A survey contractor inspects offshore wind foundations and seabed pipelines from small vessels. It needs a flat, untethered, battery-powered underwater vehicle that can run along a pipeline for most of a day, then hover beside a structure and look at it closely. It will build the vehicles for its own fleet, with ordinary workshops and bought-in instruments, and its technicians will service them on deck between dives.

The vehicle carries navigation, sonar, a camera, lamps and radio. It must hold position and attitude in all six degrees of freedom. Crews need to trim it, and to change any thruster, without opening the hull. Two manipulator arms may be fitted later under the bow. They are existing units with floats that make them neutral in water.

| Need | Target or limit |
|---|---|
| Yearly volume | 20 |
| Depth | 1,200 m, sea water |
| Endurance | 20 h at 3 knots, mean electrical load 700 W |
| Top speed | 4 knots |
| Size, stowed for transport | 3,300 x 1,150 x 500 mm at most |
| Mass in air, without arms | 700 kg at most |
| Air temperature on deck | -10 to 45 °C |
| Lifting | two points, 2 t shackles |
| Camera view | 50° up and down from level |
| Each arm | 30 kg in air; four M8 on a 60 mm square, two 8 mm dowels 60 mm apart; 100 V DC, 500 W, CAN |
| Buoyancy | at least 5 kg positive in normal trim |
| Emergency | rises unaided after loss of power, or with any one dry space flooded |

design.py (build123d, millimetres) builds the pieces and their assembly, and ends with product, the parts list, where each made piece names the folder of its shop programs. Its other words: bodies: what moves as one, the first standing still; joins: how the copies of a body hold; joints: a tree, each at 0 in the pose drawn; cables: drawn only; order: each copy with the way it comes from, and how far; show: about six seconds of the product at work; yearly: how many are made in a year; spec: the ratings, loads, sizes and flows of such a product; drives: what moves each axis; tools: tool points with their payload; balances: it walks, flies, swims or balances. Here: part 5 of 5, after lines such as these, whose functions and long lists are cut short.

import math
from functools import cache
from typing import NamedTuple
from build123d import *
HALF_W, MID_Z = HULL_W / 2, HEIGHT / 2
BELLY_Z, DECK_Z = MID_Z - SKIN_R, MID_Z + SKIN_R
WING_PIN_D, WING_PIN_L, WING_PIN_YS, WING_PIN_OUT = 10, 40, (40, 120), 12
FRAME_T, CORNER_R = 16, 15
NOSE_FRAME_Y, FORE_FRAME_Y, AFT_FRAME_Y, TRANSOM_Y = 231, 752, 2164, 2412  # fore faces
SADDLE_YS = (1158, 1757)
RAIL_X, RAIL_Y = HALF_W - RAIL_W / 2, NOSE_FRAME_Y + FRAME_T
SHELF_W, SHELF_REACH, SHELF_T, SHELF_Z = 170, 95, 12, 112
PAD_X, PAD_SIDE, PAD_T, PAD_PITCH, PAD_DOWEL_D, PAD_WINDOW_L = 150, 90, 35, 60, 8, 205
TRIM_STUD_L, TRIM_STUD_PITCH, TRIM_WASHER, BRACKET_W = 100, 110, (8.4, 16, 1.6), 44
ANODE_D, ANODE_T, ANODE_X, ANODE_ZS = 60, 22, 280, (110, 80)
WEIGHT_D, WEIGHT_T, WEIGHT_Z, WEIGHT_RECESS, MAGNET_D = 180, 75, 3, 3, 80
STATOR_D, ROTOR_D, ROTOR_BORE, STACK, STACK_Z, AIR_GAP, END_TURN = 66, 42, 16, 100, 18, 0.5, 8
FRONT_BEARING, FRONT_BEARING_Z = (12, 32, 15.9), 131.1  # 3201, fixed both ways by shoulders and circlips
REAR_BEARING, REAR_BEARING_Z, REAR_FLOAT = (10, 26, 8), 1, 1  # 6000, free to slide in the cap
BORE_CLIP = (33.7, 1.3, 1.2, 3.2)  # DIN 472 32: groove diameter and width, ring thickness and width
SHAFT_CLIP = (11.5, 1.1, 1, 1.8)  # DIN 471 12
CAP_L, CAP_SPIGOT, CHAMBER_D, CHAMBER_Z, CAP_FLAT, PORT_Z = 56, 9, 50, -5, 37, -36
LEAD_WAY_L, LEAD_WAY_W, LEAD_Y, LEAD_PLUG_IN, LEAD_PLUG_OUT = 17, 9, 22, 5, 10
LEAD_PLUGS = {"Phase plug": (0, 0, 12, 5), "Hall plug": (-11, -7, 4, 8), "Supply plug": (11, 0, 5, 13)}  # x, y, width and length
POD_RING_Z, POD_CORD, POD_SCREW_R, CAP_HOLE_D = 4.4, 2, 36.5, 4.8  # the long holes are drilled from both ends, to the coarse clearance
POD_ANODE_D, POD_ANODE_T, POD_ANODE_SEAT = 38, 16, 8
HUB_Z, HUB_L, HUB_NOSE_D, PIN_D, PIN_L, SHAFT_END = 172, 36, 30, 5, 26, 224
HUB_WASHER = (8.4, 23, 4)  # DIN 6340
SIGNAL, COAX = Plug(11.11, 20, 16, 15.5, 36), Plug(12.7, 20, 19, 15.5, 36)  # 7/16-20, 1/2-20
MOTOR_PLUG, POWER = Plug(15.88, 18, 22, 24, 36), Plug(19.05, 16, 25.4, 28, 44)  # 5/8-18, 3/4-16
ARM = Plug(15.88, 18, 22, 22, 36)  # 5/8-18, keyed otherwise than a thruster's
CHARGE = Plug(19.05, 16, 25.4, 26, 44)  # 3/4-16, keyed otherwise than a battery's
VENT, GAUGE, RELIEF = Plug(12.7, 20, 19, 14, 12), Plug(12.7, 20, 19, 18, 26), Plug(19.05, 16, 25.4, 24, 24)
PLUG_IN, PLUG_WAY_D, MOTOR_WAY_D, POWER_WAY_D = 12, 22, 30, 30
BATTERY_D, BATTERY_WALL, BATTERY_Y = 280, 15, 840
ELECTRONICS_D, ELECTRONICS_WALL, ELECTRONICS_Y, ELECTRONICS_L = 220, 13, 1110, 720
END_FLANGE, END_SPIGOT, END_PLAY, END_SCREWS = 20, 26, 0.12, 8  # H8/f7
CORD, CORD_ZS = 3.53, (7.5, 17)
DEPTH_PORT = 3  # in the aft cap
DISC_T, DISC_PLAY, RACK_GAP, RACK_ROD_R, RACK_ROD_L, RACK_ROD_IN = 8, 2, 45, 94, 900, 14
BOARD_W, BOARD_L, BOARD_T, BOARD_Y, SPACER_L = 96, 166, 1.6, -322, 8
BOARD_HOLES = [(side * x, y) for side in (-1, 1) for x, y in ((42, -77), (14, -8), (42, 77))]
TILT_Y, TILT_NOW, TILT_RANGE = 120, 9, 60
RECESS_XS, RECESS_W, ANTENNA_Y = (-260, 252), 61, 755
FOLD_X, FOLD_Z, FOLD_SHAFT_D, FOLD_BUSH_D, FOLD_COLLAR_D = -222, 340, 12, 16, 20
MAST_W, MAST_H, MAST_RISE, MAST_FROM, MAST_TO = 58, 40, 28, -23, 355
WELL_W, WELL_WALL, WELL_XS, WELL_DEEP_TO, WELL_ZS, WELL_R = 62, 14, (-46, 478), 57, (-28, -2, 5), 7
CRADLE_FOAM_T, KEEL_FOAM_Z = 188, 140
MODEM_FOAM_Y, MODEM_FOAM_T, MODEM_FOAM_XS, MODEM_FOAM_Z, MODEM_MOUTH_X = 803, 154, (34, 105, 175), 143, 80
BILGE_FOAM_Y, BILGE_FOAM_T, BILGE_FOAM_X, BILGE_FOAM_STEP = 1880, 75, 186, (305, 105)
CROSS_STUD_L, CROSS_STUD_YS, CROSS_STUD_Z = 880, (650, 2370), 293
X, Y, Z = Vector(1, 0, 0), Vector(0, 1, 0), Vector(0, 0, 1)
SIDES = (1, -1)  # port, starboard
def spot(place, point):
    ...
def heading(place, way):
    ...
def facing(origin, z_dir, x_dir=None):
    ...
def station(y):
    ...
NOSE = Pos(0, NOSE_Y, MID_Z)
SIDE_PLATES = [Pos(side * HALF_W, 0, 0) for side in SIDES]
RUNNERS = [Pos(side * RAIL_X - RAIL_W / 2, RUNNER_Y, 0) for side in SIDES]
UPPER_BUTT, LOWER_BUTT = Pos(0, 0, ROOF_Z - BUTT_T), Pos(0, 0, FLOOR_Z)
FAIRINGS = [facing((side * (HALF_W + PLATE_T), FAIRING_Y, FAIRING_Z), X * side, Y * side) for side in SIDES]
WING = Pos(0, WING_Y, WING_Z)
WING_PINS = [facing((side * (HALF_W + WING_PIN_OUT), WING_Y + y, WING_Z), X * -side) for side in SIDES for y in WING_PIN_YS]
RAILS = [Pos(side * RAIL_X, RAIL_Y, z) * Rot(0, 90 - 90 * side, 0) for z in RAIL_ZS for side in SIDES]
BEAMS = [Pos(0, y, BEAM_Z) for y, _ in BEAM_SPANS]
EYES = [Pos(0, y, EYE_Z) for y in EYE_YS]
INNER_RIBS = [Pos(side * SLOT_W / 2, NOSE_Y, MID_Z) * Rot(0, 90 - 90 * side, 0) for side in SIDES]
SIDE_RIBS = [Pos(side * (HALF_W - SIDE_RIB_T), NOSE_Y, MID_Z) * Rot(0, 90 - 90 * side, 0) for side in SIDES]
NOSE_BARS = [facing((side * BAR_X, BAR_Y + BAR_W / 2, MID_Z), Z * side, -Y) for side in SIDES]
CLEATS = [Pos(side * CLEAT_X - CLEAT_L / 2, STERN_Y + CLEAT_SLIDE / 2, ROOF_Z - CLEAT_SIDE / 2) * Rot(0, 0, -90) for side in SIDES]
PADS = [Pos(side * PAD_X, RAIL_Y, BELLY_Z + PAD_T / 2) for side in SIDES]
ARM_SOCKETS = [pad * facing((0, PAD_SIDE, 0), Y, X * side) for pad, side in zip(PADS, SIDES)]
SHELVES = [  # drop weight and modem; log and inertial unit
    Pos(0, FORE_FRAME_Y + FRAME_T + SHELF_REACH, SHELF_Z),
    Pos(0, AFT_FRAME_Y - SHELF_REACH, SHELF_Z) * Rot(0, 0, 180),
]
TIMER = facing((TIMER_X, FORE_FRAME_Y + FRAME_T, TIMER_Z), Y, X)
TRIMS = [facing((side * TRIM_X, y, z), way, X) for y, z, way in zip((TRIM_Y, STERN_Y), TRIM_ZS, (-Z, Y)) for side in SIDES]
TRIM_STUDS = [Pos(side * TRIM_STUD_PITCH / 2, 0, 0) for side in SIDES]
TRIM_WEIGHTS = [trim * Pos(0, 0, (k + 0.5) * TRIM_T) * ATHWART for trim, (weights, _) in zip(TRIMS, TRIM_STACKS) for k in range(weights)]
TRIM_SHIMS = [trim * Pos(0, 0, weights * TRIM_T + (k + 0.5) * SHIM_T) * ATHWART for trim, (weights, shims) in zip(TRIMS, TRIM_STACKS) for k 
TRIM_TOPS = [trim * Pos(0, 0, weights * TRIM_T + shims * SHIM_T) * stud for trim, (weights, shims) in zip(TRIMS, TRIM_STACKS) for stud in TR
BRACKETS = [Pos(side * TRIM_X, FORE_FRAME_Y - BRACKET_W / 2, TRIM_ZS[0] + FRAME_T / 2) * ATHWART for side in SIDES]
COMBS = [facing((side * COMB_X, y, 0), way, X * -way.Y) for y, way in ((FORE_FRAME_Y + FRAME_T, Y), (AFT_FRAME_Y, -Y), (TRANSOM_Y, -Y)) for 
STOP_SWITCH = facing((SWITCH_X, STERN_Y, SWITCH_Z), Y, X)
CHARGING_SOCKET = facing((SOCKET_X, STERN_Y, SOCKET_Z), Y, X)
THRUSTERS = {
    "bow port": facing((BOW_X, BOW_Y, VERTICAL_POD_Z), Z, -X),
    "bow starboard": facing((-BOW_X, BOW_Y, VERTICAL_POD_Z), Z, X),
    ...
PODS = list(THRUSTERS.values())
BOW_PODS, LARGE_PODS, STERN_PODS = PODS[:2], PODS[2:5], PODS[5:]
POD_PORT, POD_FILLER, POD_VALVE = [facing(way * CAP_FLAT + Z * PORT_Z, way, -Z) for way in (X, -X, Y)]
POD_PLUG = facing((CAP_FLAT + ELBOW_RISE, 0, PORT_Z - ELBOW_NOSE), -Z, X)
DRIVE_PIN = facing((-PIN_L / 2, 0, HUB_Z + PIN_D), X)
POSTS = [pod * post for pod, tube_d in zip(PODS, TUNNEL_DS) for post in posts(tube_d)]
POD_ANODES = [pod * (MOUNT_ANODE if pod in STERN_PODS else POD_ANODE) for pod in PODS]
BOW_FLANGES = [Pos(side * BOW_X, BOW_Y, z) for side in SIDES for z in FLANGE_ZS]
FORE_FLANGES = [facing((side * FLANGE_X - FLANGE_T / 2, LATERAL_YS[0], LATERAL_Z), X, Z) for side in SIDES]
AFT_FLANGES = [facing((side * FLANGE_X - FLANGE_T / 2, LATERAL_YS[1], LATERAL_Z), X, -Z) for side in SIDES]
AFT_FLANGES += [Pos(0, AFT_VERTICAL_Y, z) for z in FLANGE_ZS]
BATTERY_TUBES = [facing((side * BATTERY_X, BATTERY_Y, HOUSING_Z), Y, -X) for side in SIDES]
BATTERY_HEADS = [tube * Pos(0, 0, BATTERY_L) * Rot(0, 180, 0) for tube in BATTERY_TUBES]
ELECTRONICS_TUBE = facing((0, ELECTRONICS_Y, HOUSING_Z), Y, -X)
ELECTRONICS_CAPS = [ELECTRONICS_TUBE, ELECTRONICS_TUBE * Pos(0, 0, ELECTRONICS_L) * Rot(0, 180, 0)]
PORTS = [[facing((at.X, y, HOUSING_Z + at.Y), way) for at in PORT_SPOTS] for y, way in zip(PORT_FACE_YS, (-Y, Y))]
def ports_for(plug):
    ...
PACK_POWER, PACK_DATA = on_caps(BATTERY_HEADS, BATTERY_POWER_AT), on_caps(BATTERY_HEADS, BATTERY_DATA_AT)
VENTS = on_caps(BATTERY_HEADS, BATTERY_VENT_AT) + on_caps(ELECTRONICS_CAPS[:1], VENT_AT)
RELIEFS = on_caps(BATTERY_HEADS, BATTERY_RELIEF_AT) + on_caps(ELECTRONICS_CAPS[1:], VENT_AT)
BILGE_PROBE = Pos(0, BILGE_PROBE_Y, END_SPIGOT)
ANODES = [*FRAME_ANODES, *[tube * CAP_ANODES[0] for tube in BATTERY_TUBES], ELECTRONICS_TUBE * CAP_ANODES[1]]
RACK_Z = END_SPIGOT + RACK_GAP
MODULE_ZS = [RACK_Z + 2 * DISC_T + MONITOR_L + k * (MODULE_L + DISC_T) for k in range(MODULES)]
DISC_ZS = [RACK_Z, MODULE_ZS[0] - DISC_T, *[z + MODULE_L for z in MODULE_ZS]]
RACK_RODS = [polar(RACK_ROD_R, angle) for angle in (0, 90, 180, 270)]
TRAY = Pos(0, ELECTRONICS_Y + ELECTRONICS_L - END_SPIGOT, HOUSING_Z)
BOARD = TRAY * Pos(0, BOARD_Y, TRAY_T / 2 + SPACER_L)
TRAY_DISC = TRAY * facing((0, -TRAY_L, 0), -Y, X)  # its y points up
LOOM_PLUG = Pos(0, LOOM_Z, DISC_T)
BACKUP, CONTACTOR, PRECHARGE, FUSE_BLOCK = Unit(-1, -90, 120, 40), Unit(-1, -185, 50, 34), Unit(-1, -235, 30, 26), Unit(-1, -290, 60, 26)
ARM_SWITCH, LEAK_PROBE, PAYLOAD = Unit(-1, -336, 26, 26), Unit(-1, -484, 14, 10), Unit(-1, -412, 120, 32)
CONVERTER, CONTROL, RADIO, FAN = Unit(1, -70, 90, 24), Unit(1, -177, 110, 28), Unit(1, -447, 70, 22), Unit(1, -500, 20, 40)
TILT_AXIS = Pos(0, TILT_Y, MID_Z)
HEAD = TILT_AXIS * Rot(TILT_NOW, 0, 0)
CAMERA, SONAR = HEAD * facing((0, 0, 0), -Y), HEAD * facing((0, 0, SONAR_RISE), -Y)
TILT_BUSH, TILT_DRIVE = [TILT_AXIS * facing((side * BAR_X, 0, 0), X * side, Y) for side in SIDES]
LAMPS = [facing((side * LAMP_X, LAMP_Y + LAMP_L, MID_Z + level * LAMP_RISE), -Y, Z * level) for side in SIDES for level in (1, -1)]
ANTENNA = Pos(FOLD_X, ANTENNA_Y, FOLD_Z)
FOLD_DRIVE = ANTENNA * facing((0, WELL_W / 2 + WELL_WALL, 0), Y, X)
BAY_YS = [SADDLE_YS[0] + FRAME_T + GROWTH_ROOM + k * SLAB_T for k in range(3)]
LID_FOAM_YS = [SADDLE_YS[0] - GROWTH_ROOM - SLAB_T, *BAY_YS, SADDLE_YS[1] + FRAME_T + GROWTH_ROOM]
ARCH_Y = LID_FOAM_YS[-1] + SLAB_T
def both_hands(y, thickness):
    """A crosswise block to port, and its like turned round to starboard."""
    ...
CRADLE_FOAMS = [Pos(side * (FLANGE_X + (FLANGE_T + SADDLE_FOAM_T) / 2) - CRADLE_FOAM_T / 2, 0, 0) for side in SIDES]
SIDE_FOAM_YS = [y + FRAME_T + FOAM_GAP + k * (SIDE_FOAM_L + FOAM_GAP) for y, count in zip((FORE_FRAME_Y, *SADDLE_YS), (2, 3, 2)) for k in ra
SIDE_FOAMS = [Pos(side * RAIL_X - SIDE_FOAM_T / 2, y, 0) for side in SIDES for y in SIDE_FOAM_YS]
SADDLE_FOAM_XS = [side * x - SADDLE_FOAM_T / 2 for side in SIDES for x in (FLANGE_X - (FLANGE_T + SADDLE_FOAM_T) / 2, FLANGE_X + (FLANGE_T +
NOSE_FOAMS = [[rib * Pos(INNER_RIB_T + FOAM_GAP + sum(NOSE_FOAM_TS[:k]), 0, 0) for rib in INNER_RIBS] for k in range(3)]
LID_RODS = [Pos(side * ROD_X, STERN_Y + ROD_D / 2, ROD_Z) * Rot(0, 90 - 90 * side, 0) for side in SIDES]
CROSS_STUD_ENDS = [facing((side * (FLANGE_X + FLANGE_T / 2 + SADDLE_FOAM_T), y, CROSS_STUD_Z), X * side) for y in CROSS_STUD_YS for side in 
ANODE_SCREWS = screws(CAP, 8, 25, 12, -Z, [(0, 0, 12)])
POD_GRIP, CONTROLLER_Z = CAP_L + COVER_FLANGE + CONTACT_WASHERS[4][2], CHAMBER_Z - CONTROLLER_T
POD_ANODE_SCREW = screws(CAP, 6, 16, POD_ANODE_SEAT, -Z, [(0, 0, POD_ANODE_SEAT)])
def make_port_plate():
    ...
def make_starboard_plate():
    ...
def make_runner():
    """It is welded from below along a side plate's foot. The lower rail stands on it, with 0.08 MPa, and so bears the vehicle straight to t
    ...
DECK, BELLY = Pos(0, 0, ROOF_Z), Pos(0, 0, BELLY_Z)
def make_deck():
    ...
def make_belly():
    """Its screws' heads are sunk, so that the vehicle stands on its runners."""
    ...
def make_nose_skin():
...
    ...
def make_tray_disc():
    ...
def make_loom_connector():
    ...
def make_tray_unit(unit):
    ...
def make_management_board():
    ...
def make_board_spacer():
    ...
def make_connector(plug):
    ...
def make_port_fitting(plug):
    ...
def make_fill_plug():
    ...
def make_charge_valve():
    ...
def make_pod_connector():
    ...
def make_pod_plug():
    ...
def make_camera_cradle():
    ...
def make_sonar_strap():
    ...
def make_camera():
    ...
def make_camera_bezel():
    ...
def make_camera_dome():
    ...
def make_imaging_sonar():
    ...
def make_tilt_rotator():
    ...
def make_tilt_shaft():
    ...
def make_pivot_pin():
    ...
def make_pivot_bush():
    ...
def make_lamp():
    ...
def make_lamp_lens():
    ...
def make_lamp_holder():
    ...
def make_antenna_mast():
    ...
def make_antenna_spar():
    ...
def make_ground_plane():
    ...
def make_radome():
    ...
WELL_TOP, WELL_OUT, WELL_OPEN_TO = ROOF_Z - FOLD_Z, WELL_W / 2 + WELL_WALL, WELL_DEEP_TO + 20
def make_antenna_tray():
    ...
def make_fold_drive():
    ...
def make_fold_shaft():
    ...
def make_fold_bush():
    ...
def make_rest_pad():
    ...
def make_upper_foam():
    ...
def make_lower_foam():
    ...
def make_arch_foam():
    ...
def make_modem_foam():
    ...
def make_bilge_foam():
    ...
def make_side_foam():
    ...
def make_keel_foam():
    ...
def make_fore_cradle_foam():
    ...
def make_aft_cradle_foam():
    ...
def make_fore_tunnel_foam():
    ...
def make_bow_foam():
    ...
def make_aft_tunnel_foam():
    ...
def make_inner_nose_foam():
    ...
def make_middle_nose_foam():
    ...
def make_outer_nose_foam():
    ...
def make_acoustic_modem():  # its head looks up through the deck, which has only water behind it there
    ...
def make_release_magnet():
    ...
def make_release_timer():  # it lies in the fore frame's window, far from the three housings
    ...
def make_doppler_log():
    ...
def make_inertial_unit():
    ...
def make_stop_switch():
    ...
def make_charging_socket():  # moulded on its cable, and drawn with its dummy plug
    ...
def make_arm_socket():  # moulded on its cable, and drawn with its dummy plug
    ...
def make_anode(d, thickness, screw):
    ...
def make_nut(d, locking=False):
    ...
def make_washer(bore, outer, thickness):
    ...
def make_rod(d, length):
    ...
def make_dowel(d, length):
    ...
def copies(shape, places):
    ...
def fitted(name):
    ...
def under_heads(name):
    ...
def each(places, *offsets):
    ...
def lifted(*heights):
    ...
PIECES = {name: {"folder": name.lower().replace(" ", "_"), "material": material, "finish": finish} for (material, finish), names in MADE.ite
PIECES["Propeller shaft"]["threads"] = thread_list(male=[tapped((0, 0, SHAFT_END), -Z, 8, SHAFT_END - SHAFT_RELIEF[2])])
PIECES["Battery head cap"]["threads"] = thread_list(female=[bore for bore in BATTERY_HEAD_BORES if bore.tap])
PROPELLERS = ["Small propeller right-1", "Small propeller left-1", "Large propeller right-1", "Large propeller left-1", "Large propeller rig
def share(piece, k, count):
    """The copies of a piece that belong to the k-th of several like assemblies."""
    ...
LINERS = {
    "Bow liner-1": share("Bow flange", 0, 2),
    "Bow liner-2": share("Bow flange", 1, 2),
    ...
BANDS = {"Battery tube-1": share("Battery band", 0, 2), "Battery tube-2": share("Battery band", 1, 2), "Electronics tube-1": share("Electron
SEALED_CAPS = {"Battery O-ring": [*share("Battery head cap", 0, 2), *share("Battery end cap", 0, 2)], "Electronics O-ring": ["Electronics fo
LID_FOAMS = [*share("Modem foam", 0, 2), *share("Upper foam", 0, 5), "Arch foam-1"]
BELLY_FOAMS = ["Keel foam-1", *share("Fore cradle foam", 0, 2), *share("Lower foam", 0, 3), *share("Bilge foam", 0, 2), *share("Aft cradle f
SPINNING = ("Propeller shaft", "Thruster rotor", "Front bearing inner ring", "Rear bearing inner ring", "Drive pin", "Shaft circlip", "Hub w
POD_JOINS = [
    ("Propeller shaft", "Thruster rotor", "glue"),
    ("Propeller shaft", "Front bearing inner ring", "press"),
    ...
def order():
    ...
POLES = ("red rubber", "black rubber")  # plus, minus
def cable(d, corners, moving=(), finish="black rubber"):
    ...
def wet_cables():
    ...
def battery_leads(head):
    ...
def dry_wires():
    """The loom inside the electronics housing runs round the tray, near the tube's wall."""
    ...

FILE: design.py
def motor_leads(pod):
    """Single cores of 2.5 mm2: the supply and, beside it, the CAN pair; then three phases and the Hall sensors' cable."""
    on = lambda *points: [spot(pod, point) for point in points]
    top, winding = CONTROLLER_Z - LEAD_PLUG_OUT, STACK_Z - END_TURN
    (_, phase_y, *_), (hall_x, hall_y, *_), (supply_x, *_) = LEAD_PLUGS.values()
    supply = [cable(3, on((CAP_FLAT - PLUG_IN, y, PORT_Z), (supply_x, y, PORT_Z), (supply_x, y, top)), finish=colour) for y, colour in zip((-4, 4, 0), (*POLES, "blue rubber"))]
    # Straightened, each loop reaches out of the cap's open end, where a hand takes its plug.
    loop = lambda d, start, end: cable(d, on((*start, winding), (*start, PORT_Z), (*end, PORT_Z), (*end, top)), finish="blue rubber")
    return supply + [loop(3, (x, LEAD_Y), (x, phase_y)) for x in (-3.5, 0, 3.5)] + [loop(2, (-4, -LEAD_Y), (hall_x, hall_y))]


if __name__ == "__main__":
    assembly = Compound(children=[
        SIDE_PLATES[0] * make_port_plate(),  # Port plate-1
        SIDE_PLATES[1] * make_starboard_plate(),  # Starboard plate-1
        *copies(make_runner(), RUNNERS),  # Runner
        DECK * make_deck(),  # Deck-1
        BELLY * make_belly(),  # Belly-1
        NOSE * make_nose_skin(),  # Nose skin-1
        UPPER_BUTT * make_upper_butt_strap(),  # Upper butt strap-1
        LOWER_BUTT * make_lower_butt_strap(),  # Lower butt strap-1
        *copies(make_deck_cleat(), CLEATS),  # Deck cleat
        *copies(make_lid_rod(), LID_RODS),  # Lid rod
        *copies(make_fairing(), FAIRINGS),  # Fairing
        *copies(make_side_scan_array(), FAIRINGS),  # Side-scan array
        WING * make_wing(),  # Wing-1
        *copies(make_dowel(WING_PIN_D, WING_PIN_L), WING_PINS),  # Wing dowel
        *copies(make_lifting_eye(), EYES),  # Lifting eye
        station(NOSE_FRAME_Y) * make_nose_frame(),  # Nose frame-1
        station(FORE_FRAME_Y) * make_fore_frame(),  # Fore frame-1
        station(AFT_FRAME_Y) * make_aft_frame(),  # Aft frame-1
        station(TRANSOM_Y) * make_transom(),  # Transom-1
        *copies(make_lower_saddle(), map(station, SADDLE_YS)),  # Lower saddle
        *copies(make_upper_saddle(), map(station, SADDLE_YS)),  # Upper saddle
        *copies(make_rail(), RAILS),  # Rail
        BEAMS[0] * make_fore_beam(),  # Fore beam-1
        BEAMS[1] * make_aft_beam(),  # Aft beam-1
        *copies(make_inner_rib(), INNER_RIBS),  # Inner rib
        *copies(make_side_rib(), SIDE_RIBS),  # Side rib
        *copies(make_nose_bar(), NOSE_BARS),  # Nose bar
        *copies(make_payload_shelf(), SHELVES),  # Payload shelf
        *copies(make_arm_pad(), PADS),  # Arm pad
        *copies(make_arm_socket(), ARM_SOCKETS),  # Arm socket
        *copies(make_trim_bracket(), BRACKETS),  # Trim bracket
        *copies(make_rod(8, TRIM_STUD_L), each(each(TRIMS, *TRIM_STUDS), *lifted(TRIM_STUD_L - FRAME_T))),  # Trim stud
        *copies(make_trim_weight(), TRIM_WEIGHTS),  # Trim weight
        *copies(make_trim_shim(), TRIM_SHIMS),  # Trim shim
        *copies(make_washer(*TRIM_WASHER), TRIM_TOPS),  # Trim washer
        *copies(make_nut(8, True), each(TRIM_TOPS, *lifted(TRIM_WASHER[2]))),  # Trim nut
        *copies(make_cable_comb(), COMBS),  # Cable comb
        CHARGING_SOCKET * make_charging_socket(),  # Charging socket-1
        *copies(make_anode(ANODE_D, ANODE_T, ANODE_SCREWS), ANODES),  # Anode
        SHELVES[0] * make_acoustic_modem(),  # Acoustic modem-1
        SHELVES[0] * make_release_magnet(),  # Release magnet-1
        TIMER * make_release_timer(),  # Release timer-1
        SHELVES[0] * Pos(0, 0, WEIGHT_Z - SHELF_Z) * make_drop_weight(),  # Drop weight-1
        SHELVES[1] * make_doppler_log(),  # Doppler log-1
        SHELVES[1] * make_inertial_unit(),  # Inertial unit-1
        STOP_SWITCH * make_stop_switch(),  # Stop switch-1
        *copies(make_pod_housing(), PODS),  # Pod housing
        *copies(make_stator(), PODS),  # Thruster stator
        *copies(make_rotor(), PODS),  # Thruster rotor
        *copies(make_propeller_shaft(), PODS),  # Propeller shaft
        *copies(make_inner_ring(*FRONT_BEARING), each(PODS, *lifted(FRONT_BEARING_Z))),  # Front bearing inner ring
        *copies(make_outer_ring(*FRONT_BEARING), each(PODS, *lifted(FRONT_BEARING_Z))),  # Front bearing outer ring
        *copies(make_inner_ring(*REAR_BEARING), each(PODS, *lifted(REAR_BEARING_Z))),  # Rear bearing inner ring
        *copies(make_outer_ring(*REAR_BEARING), each(PODS, *lifted(REAR_BEARING_Z))),  # Rear bearing outer ring
        *copies(make_circlip(BORE_CLIP[0], BORE_CLIP[2], -BORE_CLIP[3]), each(PODS, *lifted(BORE_GROOVE[1]))),  # Housing circlip
        *copies(make_circlip(SHAFT_CLIP[0], *SHAFT_CLIP[2:]), each(PODS, *lifted(BEARING_END))),  # Shaft circlip
        *copies(make_shaft_seal(), each(PODS, *lifted(SEAL_Z))),  # Shaft seal
        *copies(make_pod_cap(), PODS),  # Pod cap
        *copies(make_motor_controller(), PODS),  # Motor controller
        *copies(make_lead_plug("Phase plug"), PODS),  # Phase plug
        *copies(make_lead_plug("Hall plug"), PODS),  # Hall plug
        *copies(make_lead_plug("Supply plug"), PODS),  # Supply plug
        *copies(make_o_ring(*POD_RING), each(PODS, *lifted(POD_RING_Z))),  # Pod O-ring
        *copies(make_diaphragm(), PODS),  # Diaphragm
        *copies(make_compensator_piston(), PODS),  # Compensator piston
        *copies(make_compensator_spring(), each(PODS, *lifted(SPRING_Z))),  # Compensator spring
        *copies(make_pod_cover(), PODS[:5]),  # Pod cover
        *copies(make_anode(POD_ANODE_D, POD_ANODE_T, POD_ANODE_SCREW), POD_ANODES),  # Pod anode
        *copies(make_stern_mount(), STERN_PODS),  # Stern mount
        *copies(make_pod_connector(), each(PODS, POD_PORT)),  # Pod connector
        *copies(make_pod_plug(), each(PODS, POD_PLUG)),  # Pod plug
        *copies(make_charge_valve(), each(PODS, POD_VALVE)),  # Charge valve
        *copies(make_fill_plug(), each(PODS, POD_FILLER)),  # Fill plug
        *copies(make_dowel(PIN_D, PIN_L), each(PODS, DRIVE_PIN)),  # Drive pin
        *copies(make_small_propeller_right(), [BOW_PODS[0], STERN_PODS[0]]),  # Small propeller right
        *copies(make_small_propeller_left(), [BOW_PODS[1], STERN_PODS[1]]),  # Small propeller left
        *copies(make_large_propeller_right(), LARGE_PODS[::2]),  # Large propeller right
        LARGE_PODS[1] * make_large_propeller_left(),  # Large propeller left-1
        *copies(make_washer(*HUB_WASHER), each(PODS, *lifted(HUB_Z + HUB_L))),  # Hub washer
        *copies(make_nut(8, True), each(PODS, *lifted(HUB_Z + HUB_L + HUB_WASHER[2]))),  # Hub nut
        *copies(make_bow_spider(), BOW_PODS),  # Bow spider
        *copies(make_spider(), LARGE_PODS),  # Spider
        *copies(make_spider_post(), POSTS),  # Spider post
        *copies(make_stern_duct(), STERN_PODS),  # Stern duct
        *copies(make_bow_liner(), BOW_PODS),  # Bow liner
        *copies(make_lateral_liner(), PODS[2:4]),  # Lateral liner
        PODS[4] * make_aft_liner(),  # Aft liner-1
        *copies(make_bow_flange(), BOW_FLANGES),  # Bow flange
        *copies(make_fore_flange(), FORE_FLANGES),  # Fore flange
        *copies(make_aft_flange(), AFT_FLANGES),  # Aft flange

        *copies(make_battery_tube(), BATTERY_TUBES),  # Battery tube
        *copies(make_battery_head_cap(), BATTERY_HEADS),  # Battery head cap
        *copies(make_battery_end_cap(), BATTERY_TUBES),  # Battery end cap
        *copies(make_o_ring(*BATTERY_RING), each(BATTERY_HEADS + BATTERY_TUBES, *lifted(*CORD_ZS))),  # Battery O-ring
        *copies(make_battery_band(), each(BATTERY_TUBES, *lifted(*[z for _, z, _ in band_grooves(BATTERY_D, BATTERY_Y)]))),  # Battery band
        *copies(make_connector(POWER), PACK_POWER),  # Battery power connector
        *copies(make_connector(SIGNAL), PACK_DATA),  # Battery data connector
        *copies(make_battery_leak_probe(), each(BATTERY_HEADS, BILGE_PROBE)),  # Battery leak probe
        *copies(make_rod(8, RACK_ROD_L), each(BATTERY_HEADS, *[facing(at + Z * (END_SPIGOT - RACK_ROD_IN), -Z) for at in RACK_RODS])),  # Tie rod
        *copies(make_nut(8), each(BATTERY_HEADS, *[facing(at + Z * RACK_Z, -Z) for at in RACK_RODS])),  # Rack stop nut
        *copies(make_nut(8, True), each(BATTERY_HEADS, *[Pos(at + Z * (DISC_ZS[-1] + DISC_T)) for at in RACK_RODS])),  # Rack nut
        *copies(make_rack_disc(), each(BATTERY_HEADS, *lifted(*DISC_ZS))),  # Rack disc
        *copies(make_battery_monitor(), each(BATTERY_HEADS, *lifted(RACK_Z + DISC_T))),  # Battery monitor
        *copies(make_cell_module(), each(BATTERY_HEADS, *lifted(*MODULE_ZS))),  # Battery module
        ELECTRONICS_TUBE * make_electronics_tube(),  # Electronics tube-1
        ELECTRONICS_CAPS[0] * make_electronics_fore_cap(),  # Electronics fore cap-1
        ELECTRONICS_CAPS[1] * make_electronics_aft_cap(),  # Electronics aft cap-1
        *copies(make_o_ring(*ELECTRONICS_RING), each(ELECTRONICS_CAPS, *lifted(*CORD_ZS))),  # Electronics O-ring
        *copies(make_electronics_band(), each([ELECTRONICS_TUBE], *lifted(*[z for _, z, _ in band_grooves(ELECTRONICS_D, ELECTRONICS_Y)]))),  # Electronics band
        *copies(make_connector(SIGNAL), ports_for(SIGNAL)),  # Signal connector
        *copies(make_connector(MOTOR_PLUG), ports_for(MOTOR_PLUG)),  # Thruster connector
        *copies(make_connector(ARM), ports_for(ARM)),  # Arm connector
        *copies(make_connector(POWER), ports_for(POWER)),  # Power connector
        *copies(make_connector(CHARGE), ports_for(CHARGE)),  # Charging connector
        *copies(make_connector(COAX), ports_for(COAX)),  # Coax connector
        PORTS[1][DEPTH_PORT] * make_port_fitting(GAUGE),  # Depth sensor-1
        *copies(make_port_fitting(VENT), VENTS),  # Vent plug
        *copies(make_port_fitting(RELIEF), RELIEFS),  # Relief valve
        TRAY * make_electronics_tray(),  # Electronics tray-1
        TRAY_DISC * make_tray_disc(),  # Tray disc-1
        TRAY_DISC * LOOM_PLUG * make_loom_connector(),  # Loom connector-1
        CONTACTOR.place * make_tray_unit(CONTACTOR),  # Thruster contactor-1
        FUSE_BLOCK.place * make_tray_unit(FUSE_BLOCK),  # Fuse block-1
        ARM_SWITCH.place * make_tray_unit(ARM_SWITCH),  # Arm switch-1
        PRECHARGE.place * make_tray_unit(PRECHARGE),  # Precharge unit-1
        PAYLOAD.place * make_tray_unit(PAYLOAD),  # Payload computer-1
        LEAK_PROBE.place * make_tray_unit(LEAK_PROBE),  # Leak probe-1
        CONTROL.place * make_tray_unit(CONTROL),  # Control computer-1
        CONVERTER.place * make_tray_unit(CONVERTER),  # Converter-1
        BACKUP.place * make_tray_unit(BACKUP),  # Backup battery-1
        RADIO.place * make_tray_unit(RADIO),  # Radio unit-1
        FAN.place * make_tray_unit(FAN),  # Fan-1
        BOARD * make_management_board(),  # Management board-1
        *copies(make_board_spacer(), [BOARD * Pos(x, y, -SPACER_L) for x, y in BOARD_HOLES]),  # Board spacer
        HEAD * make_camera_cradle(),  # Camera cradle-1
        HEAD * make_sonar_strap(),  # Sonar strap-1
        CAMERA * make_camera(),  # Camera-1
        CAMERA * make_camera_bezel(),  # Camera bezel-1
        CAMERA * make_camera_dome(),  # Camera dome-1
        SONAR * make_imaging_sonar(),  # Imaging sonar-1
        TILT_DRIVE * make_tilt_rotator(),  # Tilt rotator-1
        HEAD * TILT_AXIS.inverse() * TILT_DRIVE * make_tilt_shaft(),  # Tilt shaft-1
        HEAD * TILT_AXIS.inverse() * TILT_BUSH * make_pivot_pin(),  # Pivot pin-1
        TILT_BUSH * make_pivot_bush(),  # Pivot bush-1
        *copies(make_lamp(), LAMPS),  # Lamp
        *copies(make_lamp_lens(), LAMPS),  # Lamp lens
        *copies(make_lamp_holder(), LAMPS),  # Lamp holder
        ANTENNA * make_antenna_tray(),  # Antenna tray-1
        ANTENNA * make_antenna_spar(),  # Antenna spar-1
        ANTENNA * make_antenna_mast(),  # Antenna mast-1
        ANTENNA * make_ground_plane(),  # Ground plane-1
        ANTENNA * make_radome(),  # Radome-1
        FOLD_DRIVE * make_fold_drive(),  # Fold drive-1
        FOLD_DRIVE * make_fold_shaft(),  # Fold shaft-1
        *copies(make_fold_bush(), [ANTENNA * facing(Y * side * WELL_OUT, Y * -side) for side in SIDES]),  # Fold bush
        ANTENNA * facing((MAST_TO - 40, 0, WELL_ZS[2]), -Z) * make_rest_pad(),  # Rest pad-1
        *copies(make_upper_foam(), map(station, LID_FOAM_YS)),  # Upper foam
        *copies(make_lower_foam(), map(station, BAY_YS)),  # Lower foam
        station(ARCH_Y) * make_arch_foam(),  # Arch foam-1
        *copies(make_modem_foam(), both_hands(MODEM_FOAM_Y, MODEM_FOAM_T)),  # Modem foam
        *copies(make_side_foam(), SIDE_FOAMS),  # Side foam
        Pos(-CRADLE_FOAM_T / 2, 0, 0) * make_keel_foam(),  # Keel foam-1
        *copies(make_fore_cradle_foam(), CRADLE_FOAMS),  # Fore cradle foam
        *copies(make_aft_cradle_foam(), CRADLE_FOAMS),  # Aft cradle foam
        *copies(make_bilge_foam(), both_hands(BILGE_FOAM_Y, BILGE_FOAM_T)),  # Bilge foam
        *copies(make_bow_foam(), [Pos(x, 0, 0) for x in SADDLE_FOAM_XS[::2]]),  # Bow foam
        *copies(make_fore_tunnel_foam(), [Pos(x, 0, 0) for x in SADDLE_FOAM_XS[1::2]]),  # Fore tunnel foam
        *copies(make_aft_tunnel_foam(), [Pos(x, 0, 0) for x in SADDLE_FOAM_XS]),  # Aft tunnel foam
        *copies(make_inner_nose_foam(), NOSE_FOAMS[0]),  # Inner nose foam
        *copies(make_middle_nose_foam(), NOSE_FOAMS[1]),  # Middle nose foam
        *copies(make_outer_nose_foam(), NOSE_FOAMS[2]),  # Outer nose foam
        *copies(make_rod(10, CROSS_STUD_L), [facing((CROSS_STUD_L / 2, y, CROSS_STUD_Z), X) for y in CROSS_STUD_YS]),  # Cross stud
        *copies(make_washer(10.5, 30, 2.5), CROSS_STUD_ENDS),  # Broad washer
        *copies(make_nut(10, True), each(CROSS_STUD_ENDS, *lifted(2.5))),  # Cross stud nut
        *fitted("Deck screw"),  # Deck screw
        *fitted("Nose screw"),  # Nose screw
        *fitted("Side plate screw"),  # Side plate screw
        *fitted("Belly front screw"),  # Belly front screw
        *fitted("Belly screw"),  # Belly screw
        *fitted("Cleat screw"),  # Cleat screw
        *fitted("Lid rod screw"),  # Lid rod screw
        *fitted("Wing tie"),  # Wing tie
        *fitted("Wing lock screw"),  # Wing lock screw
        *fitted("Fairing screw"),  # Fairing screw
        *fitted("Array screw"),  # Array screw
        *fitted("Rail screw"),  # Rail screw
        *fitted("Rail saddle screw"),  # Rail saddle screw
        *fitted("Rail end screw"),  # Rail end screw
        *fitted("Beam screw"),  # Beam screw
        *fitted("Eye bolt"),  # Eye bolt
        *fitted("Saddle bolt"),  # Saddle bolt
        *fitted("Rib screw"),  # Rib screw
        *fitted("Inner bar screw"),  # Inner bar screw
        *fitted("Outer bar screw"),  # Outer bar screw
        *fitted("Shelf screw"),  # Shelf screw
        *fitted("Hanger screw"),  # Hanger screw
        *fitted("Foot screw"),  # Foot screw
        *fitted("Pad screw"),  # Pad screw
        *fitted("Arm socket screw"),  # Arm socket screw
        *fitted("Bracket screw"),  # Bracket screw
        *fitted("Timer screw"),  # Timer screw
        *fitted("Comb screw"),  # Comb screw
        *fitted("Anode screw"),  # Anode screw
        *fitted("Switch screw"),  # Switch screw
        *fitted("Socket screw"),  # Socket screw
        *fitted("Pod screw"),  # Pod screw
        *fitted("Controller screw"),  # Controller screw
        *fitted("Pod anode screw"),  # Pod anode screw
        *fitted("Mount screw"),  # Mount screw
        *fitted("Collar screw"),  # Collar screw
        *fitted("Post screw"),  # Post screw
        *fitted("Spider screw"),  # Spider screw
        *fitted("Flange screw"),  # Flange screw
        *fitted("End cap screw"),  # End cap screw
        *fitted("Probe screw"),  # Probe screw
        *fitted("Electronics cap screw"),  # Electronics cap screw
        *fitted("Tray screw"),  # Tray screw
        *fitted("Tray disc screw"),  # Tray disc screw
        *fitted("Loom screw"),  # Loom screw
        *fitted("Unit screw"),  # Unit screw
        *fitted("Board screw"),  # Board screw
        *fitted("Tilt screw"),  # Tilt screw
        *fitted("Strap screw"),  # Strap screw
        *fitted("Pinch screw"),  # Pinch screw
        *fitted("Trunnion set screw"),  # Trunnion set screw
        *fitted("Holder screw"),  # Holder screw
        *fitted("Holder set screw"),  # Holder set screw
        *fitted("Antenna tray screw"),  # Antenna tray screw
        *fitted("Fold drive screw"),  # Fold drive screw
        *fitted("Spar screw"),  # Spar screw
        *fitted("Radome screw"),  # Radome screw
        *fitted("Spar set screw"),  # Spar set screw
        *under_heads("Pod screw"),  # Pod washer
        *under_heads("End cap screw"),  # End cap washer
        *under_heads("Electronics cap screw"),  # Electronics cap washer
    ])

TURN_RATE = 2000 * 6  # degrees a second
product = {
    "name": "Flat hovering underwater vehicle",
    "yearly": 20,
    "pieces": PIECES,
    "bodies": {
        "frame": ["Fore frame-1"],
        **{f"{name} propeller": [PROPELLERS[k], *[f"{piece}-{k + 1}" for piece in SPINNING]] for k, name in enumerate(THRUSTERS)},
        "camera": ["Camera cradle-1", "Sonar strap-1", "Camera-1", "Camera bezel-1", "Camera dome-1", "Imaging sonar-1", "Tilt shaft-1", "Pivot pin-1", "Pinch screw-1", *share("Strap screw", 0, 2), *share("Trunnion set screw", 0, 2)],
        "antenna": ["Antenna spar-1", "Antenna mast-1", "Ground plane-1", "Radome-1", "Fold shaft-1", "Radome screw-1", "Spar set screw-1", *share("Spar screw", 0, 2)],
    },
    "joins": [
        *[[f"{a}-{k + 1}", f"{b}-{k + 1}", how] for k in range(len(PODS)) for a, b, how in POD_JOINS],
        *[[tube, flange_name, "weld"] for tube, flanges in LINERS.items() for flange_name in flanges],  # hot-gas fillet welds
        *[[name, f"Runner-{k + 1}", "weld"] for k, name in enumerate(("Port plate-1", "Starboard plate-1"))],
        *[["Nose skin-1", f"{level} butt strap-1", "glue"] for level in ("Upper", "Lower")],
        *[["Deck-1", name, "glue"] for name in share("Deck cleat", 0, 2) + LID_FOAMS],
        *[["Belly-1", name, "glue"] for name in BELLY_FOAMS],
        *[[f"Rail-{k + 1}", name, "glue"] for k in range(2) for name in share("Side foam", k, len(SIDE_FOAM_YS))],
        *[[ring, cap, "snap"] for piece, caps in SEALED_CAPS.items() for k, cap in enumerate(caps) for ring in share(piece, k, 2)],
        ["Antenna tray-1", "Rest pad-1", "glue"],
        ["Release magnet-1", "Drop weight-1", "magnet"],
        ["Camera cradle-1", "Camera-1", "clamp"],
        ["Sonar strap-1", "Imaging sonar-1", "clamp"],
        *[[tube, band, "glue"] for tube, pair in BANDS.items() for band in pair],
        *[[f"Upper saddle-{n}", band, "clamp"] for pair in BANDS.values() for n, band in enumerate(pair, 1)],
    ],
    "joints": [
        *[{"name": f"{name} thruster", "type": "hinge", "on": "frame", "moves": f"{name} propeller", "at": list(spot(pod, (0, 0, FRONT_BEARING_Z))), "axis": list(heading(pod, Z))} for name, pod in THRUSTERS.items()],
        {"name": "camera tilt", "type": "hinge", "on": "frame", "moves": "camera", "at": [0, TILT_Y, MID_Z], "axis": [-1, 0, 0], "range": [TILT_NOW - TILT_RANGE, TILT_NOW + TILT_RANGE]},
        {"name": "antenna fold", "type": "hinge", "on": "frame", "moves": "antenna", "at": [FOLD_X, ANTENNA_Y, FOLD_Z], "axis": [0, -1, 0], "range": [0, 90]},
    ],
    "drives": [
        *[{"joint": f"{name} thruster", "by": [f"Thruster stator-{k + 1}", f"Thruster rotor-{k + 1}"], "rated": 6, "peak": 15, "speed": TURN_RATE} for k, name in enumerate(THRUSTERS)],
        {"joint": "camera tilt", "by": ["Tilt rotator-1", "Tilt shaft-1"], "rated": 8, "peak": 12, "speed": 20},
        {"joint": "antenna fold", "by": ["Fold drive-1", "Fold shaft-1"], "rated": 8, "peak": 12, "speed": 10, "brake": True},  # the self-locking worm is the brake
    ],
    # The payload is 60 kg in air; as on any vehicle that hovers, it comes with floats of its own that make it neutral.
    "tools": [{"on": f"Arm pad-{k + 1}", "at": [side * PAD_X, RAIL_Y + PAD_SIDE / 2, BELLY_Z], "payload_kg": 30} for k, side in enumerate(SIDES)],
    "balances": True,  # it swims
    # 101 V (118 V charged), 70 A at most: two packs of four modules, each through its monitor's 40 A fuse and contactor and one polarised two-pole cable to the thruster contactor.
    #   The precharge unit fills the controllers' capacitors through 22 ohm, and lets the contactor close at 90 %. Seven idle controllers and the arm switch
    #   draw 15 W at most, so the bus reaches 96 % of 101 V and 95 % of an empty pack's 84 V.
    #   From there by the fuse block (20 A each) and one cable with a CAN pair to each pod, whose own controller (20 A, 40 A peak) drives three phases and reads the Hall sensors.
    #   Behind the contactor, too, the arm switch feeds each arm's socket through a 10 A fuse: 500 W and CAN for each arm. It stays open until the contactor has closed.
    #   The control computer shares those 70 A out among the thrusters and arms; full speed ahead takes 26 A.
    #   A tap ahead of the contactor feeds the converter through the 5 A fuse, and takes the charge from the stern socket through a fuse and a two-pole relay that only the charger closes.
    # 24 V, 8 A: the isolated converter feeds the management board, which has a fuse for each load and three rails.
    #   Main rail: four lamps and the payload computer, all switched, and the fan.
    #   Kept rail, backed by the 22 V battery: the control computer and the radio unit, both switched, and the acoustic modem.
    #   Run rail, backed too, through the key's first pole: the contactor's coil, the tilt and fold drives and the release timer's watchdog line, all switched.
    #   The payload computer feeds and reads camera, imaging sonar and side-scan arrays; the control computer the log, inertial unit, depth sensor
    #   and battery monitors, and it commands the motor controllers and the arm switch over CAN. The board, the modem and the two drives with their encoders share its RS-485 bus.
    # 5 V, 0.1 A: the board's own regulator on the kept rail, for its controller and the leak probe. Each battery monitor reads a leak probe of its own.
    # 24 V, 0.75 A: the release timer's own battery, in its own case, for the magnet's release coil. Its pressure switch arms it below 2 m.
    #   Armed, it drops the weight 10 s after the board's pulses on the watchdog line cease, or when the dive's set time is up. So a flooded housing, a dead board,
    #   a blown fuse or a cut lead all drop it; with the electronics housing full (18 kg) the vehicle is then 4 kg light.
    # Stop: the key's first pole opens the run rail, so that all nine drives and both arms are dead. On deck the timer isn't armed, and the weight stays on.
    # Off: its second pole also disables both battery monitors and the backup battery. The permanent magnet holds the weight without current.
    # On a leak or a loss of the main rail while dived, the board stops its pulses to drop the weight, raises the mast and sheds all but modem and radio: 155 Wh last 12 hours at 12.5 W.
    "cables": [*wet_cables(), *dry_wires(), *[lead for pod in PODS for lead in motor_leads(pod)], *[lead for head in BATTERY_HEADS for lead in battery_leads(head)]],
    "order": order(),
    "show": [
        {"move": {"antenna fold": 90}, "seconds": 1.2},
        {"light": True, "seconds": 0.3},
        {"move": {"antenna fold": 0, "bow port thruster": 720, "bow starboard thruster": -720, "aft vertical thruster": 720}, "seconds": 1.4, "steady": True},
        {"move": {"camera tilt": 60, "stern port thruster": 900, "stern starboard thruster": -900}, "seconds": 1.5, "steady": True},
        {"move": {"camera tilt": -45, "bow lateral thruster": 900, "aft lateral thruster": -900, "stern port thruster": 1800, "stern starboard thruster": -1800}, "seconds": 1.6, "steady": True},
    ],
    "spec": {"grams": 600000, "size": [None, 3000, None], "depth_m": 1200, "volts": 100.8, "watts": 700, "run_hours": 20, "use": "salt water, outdoor", "celsius": [-10, 45]},
}
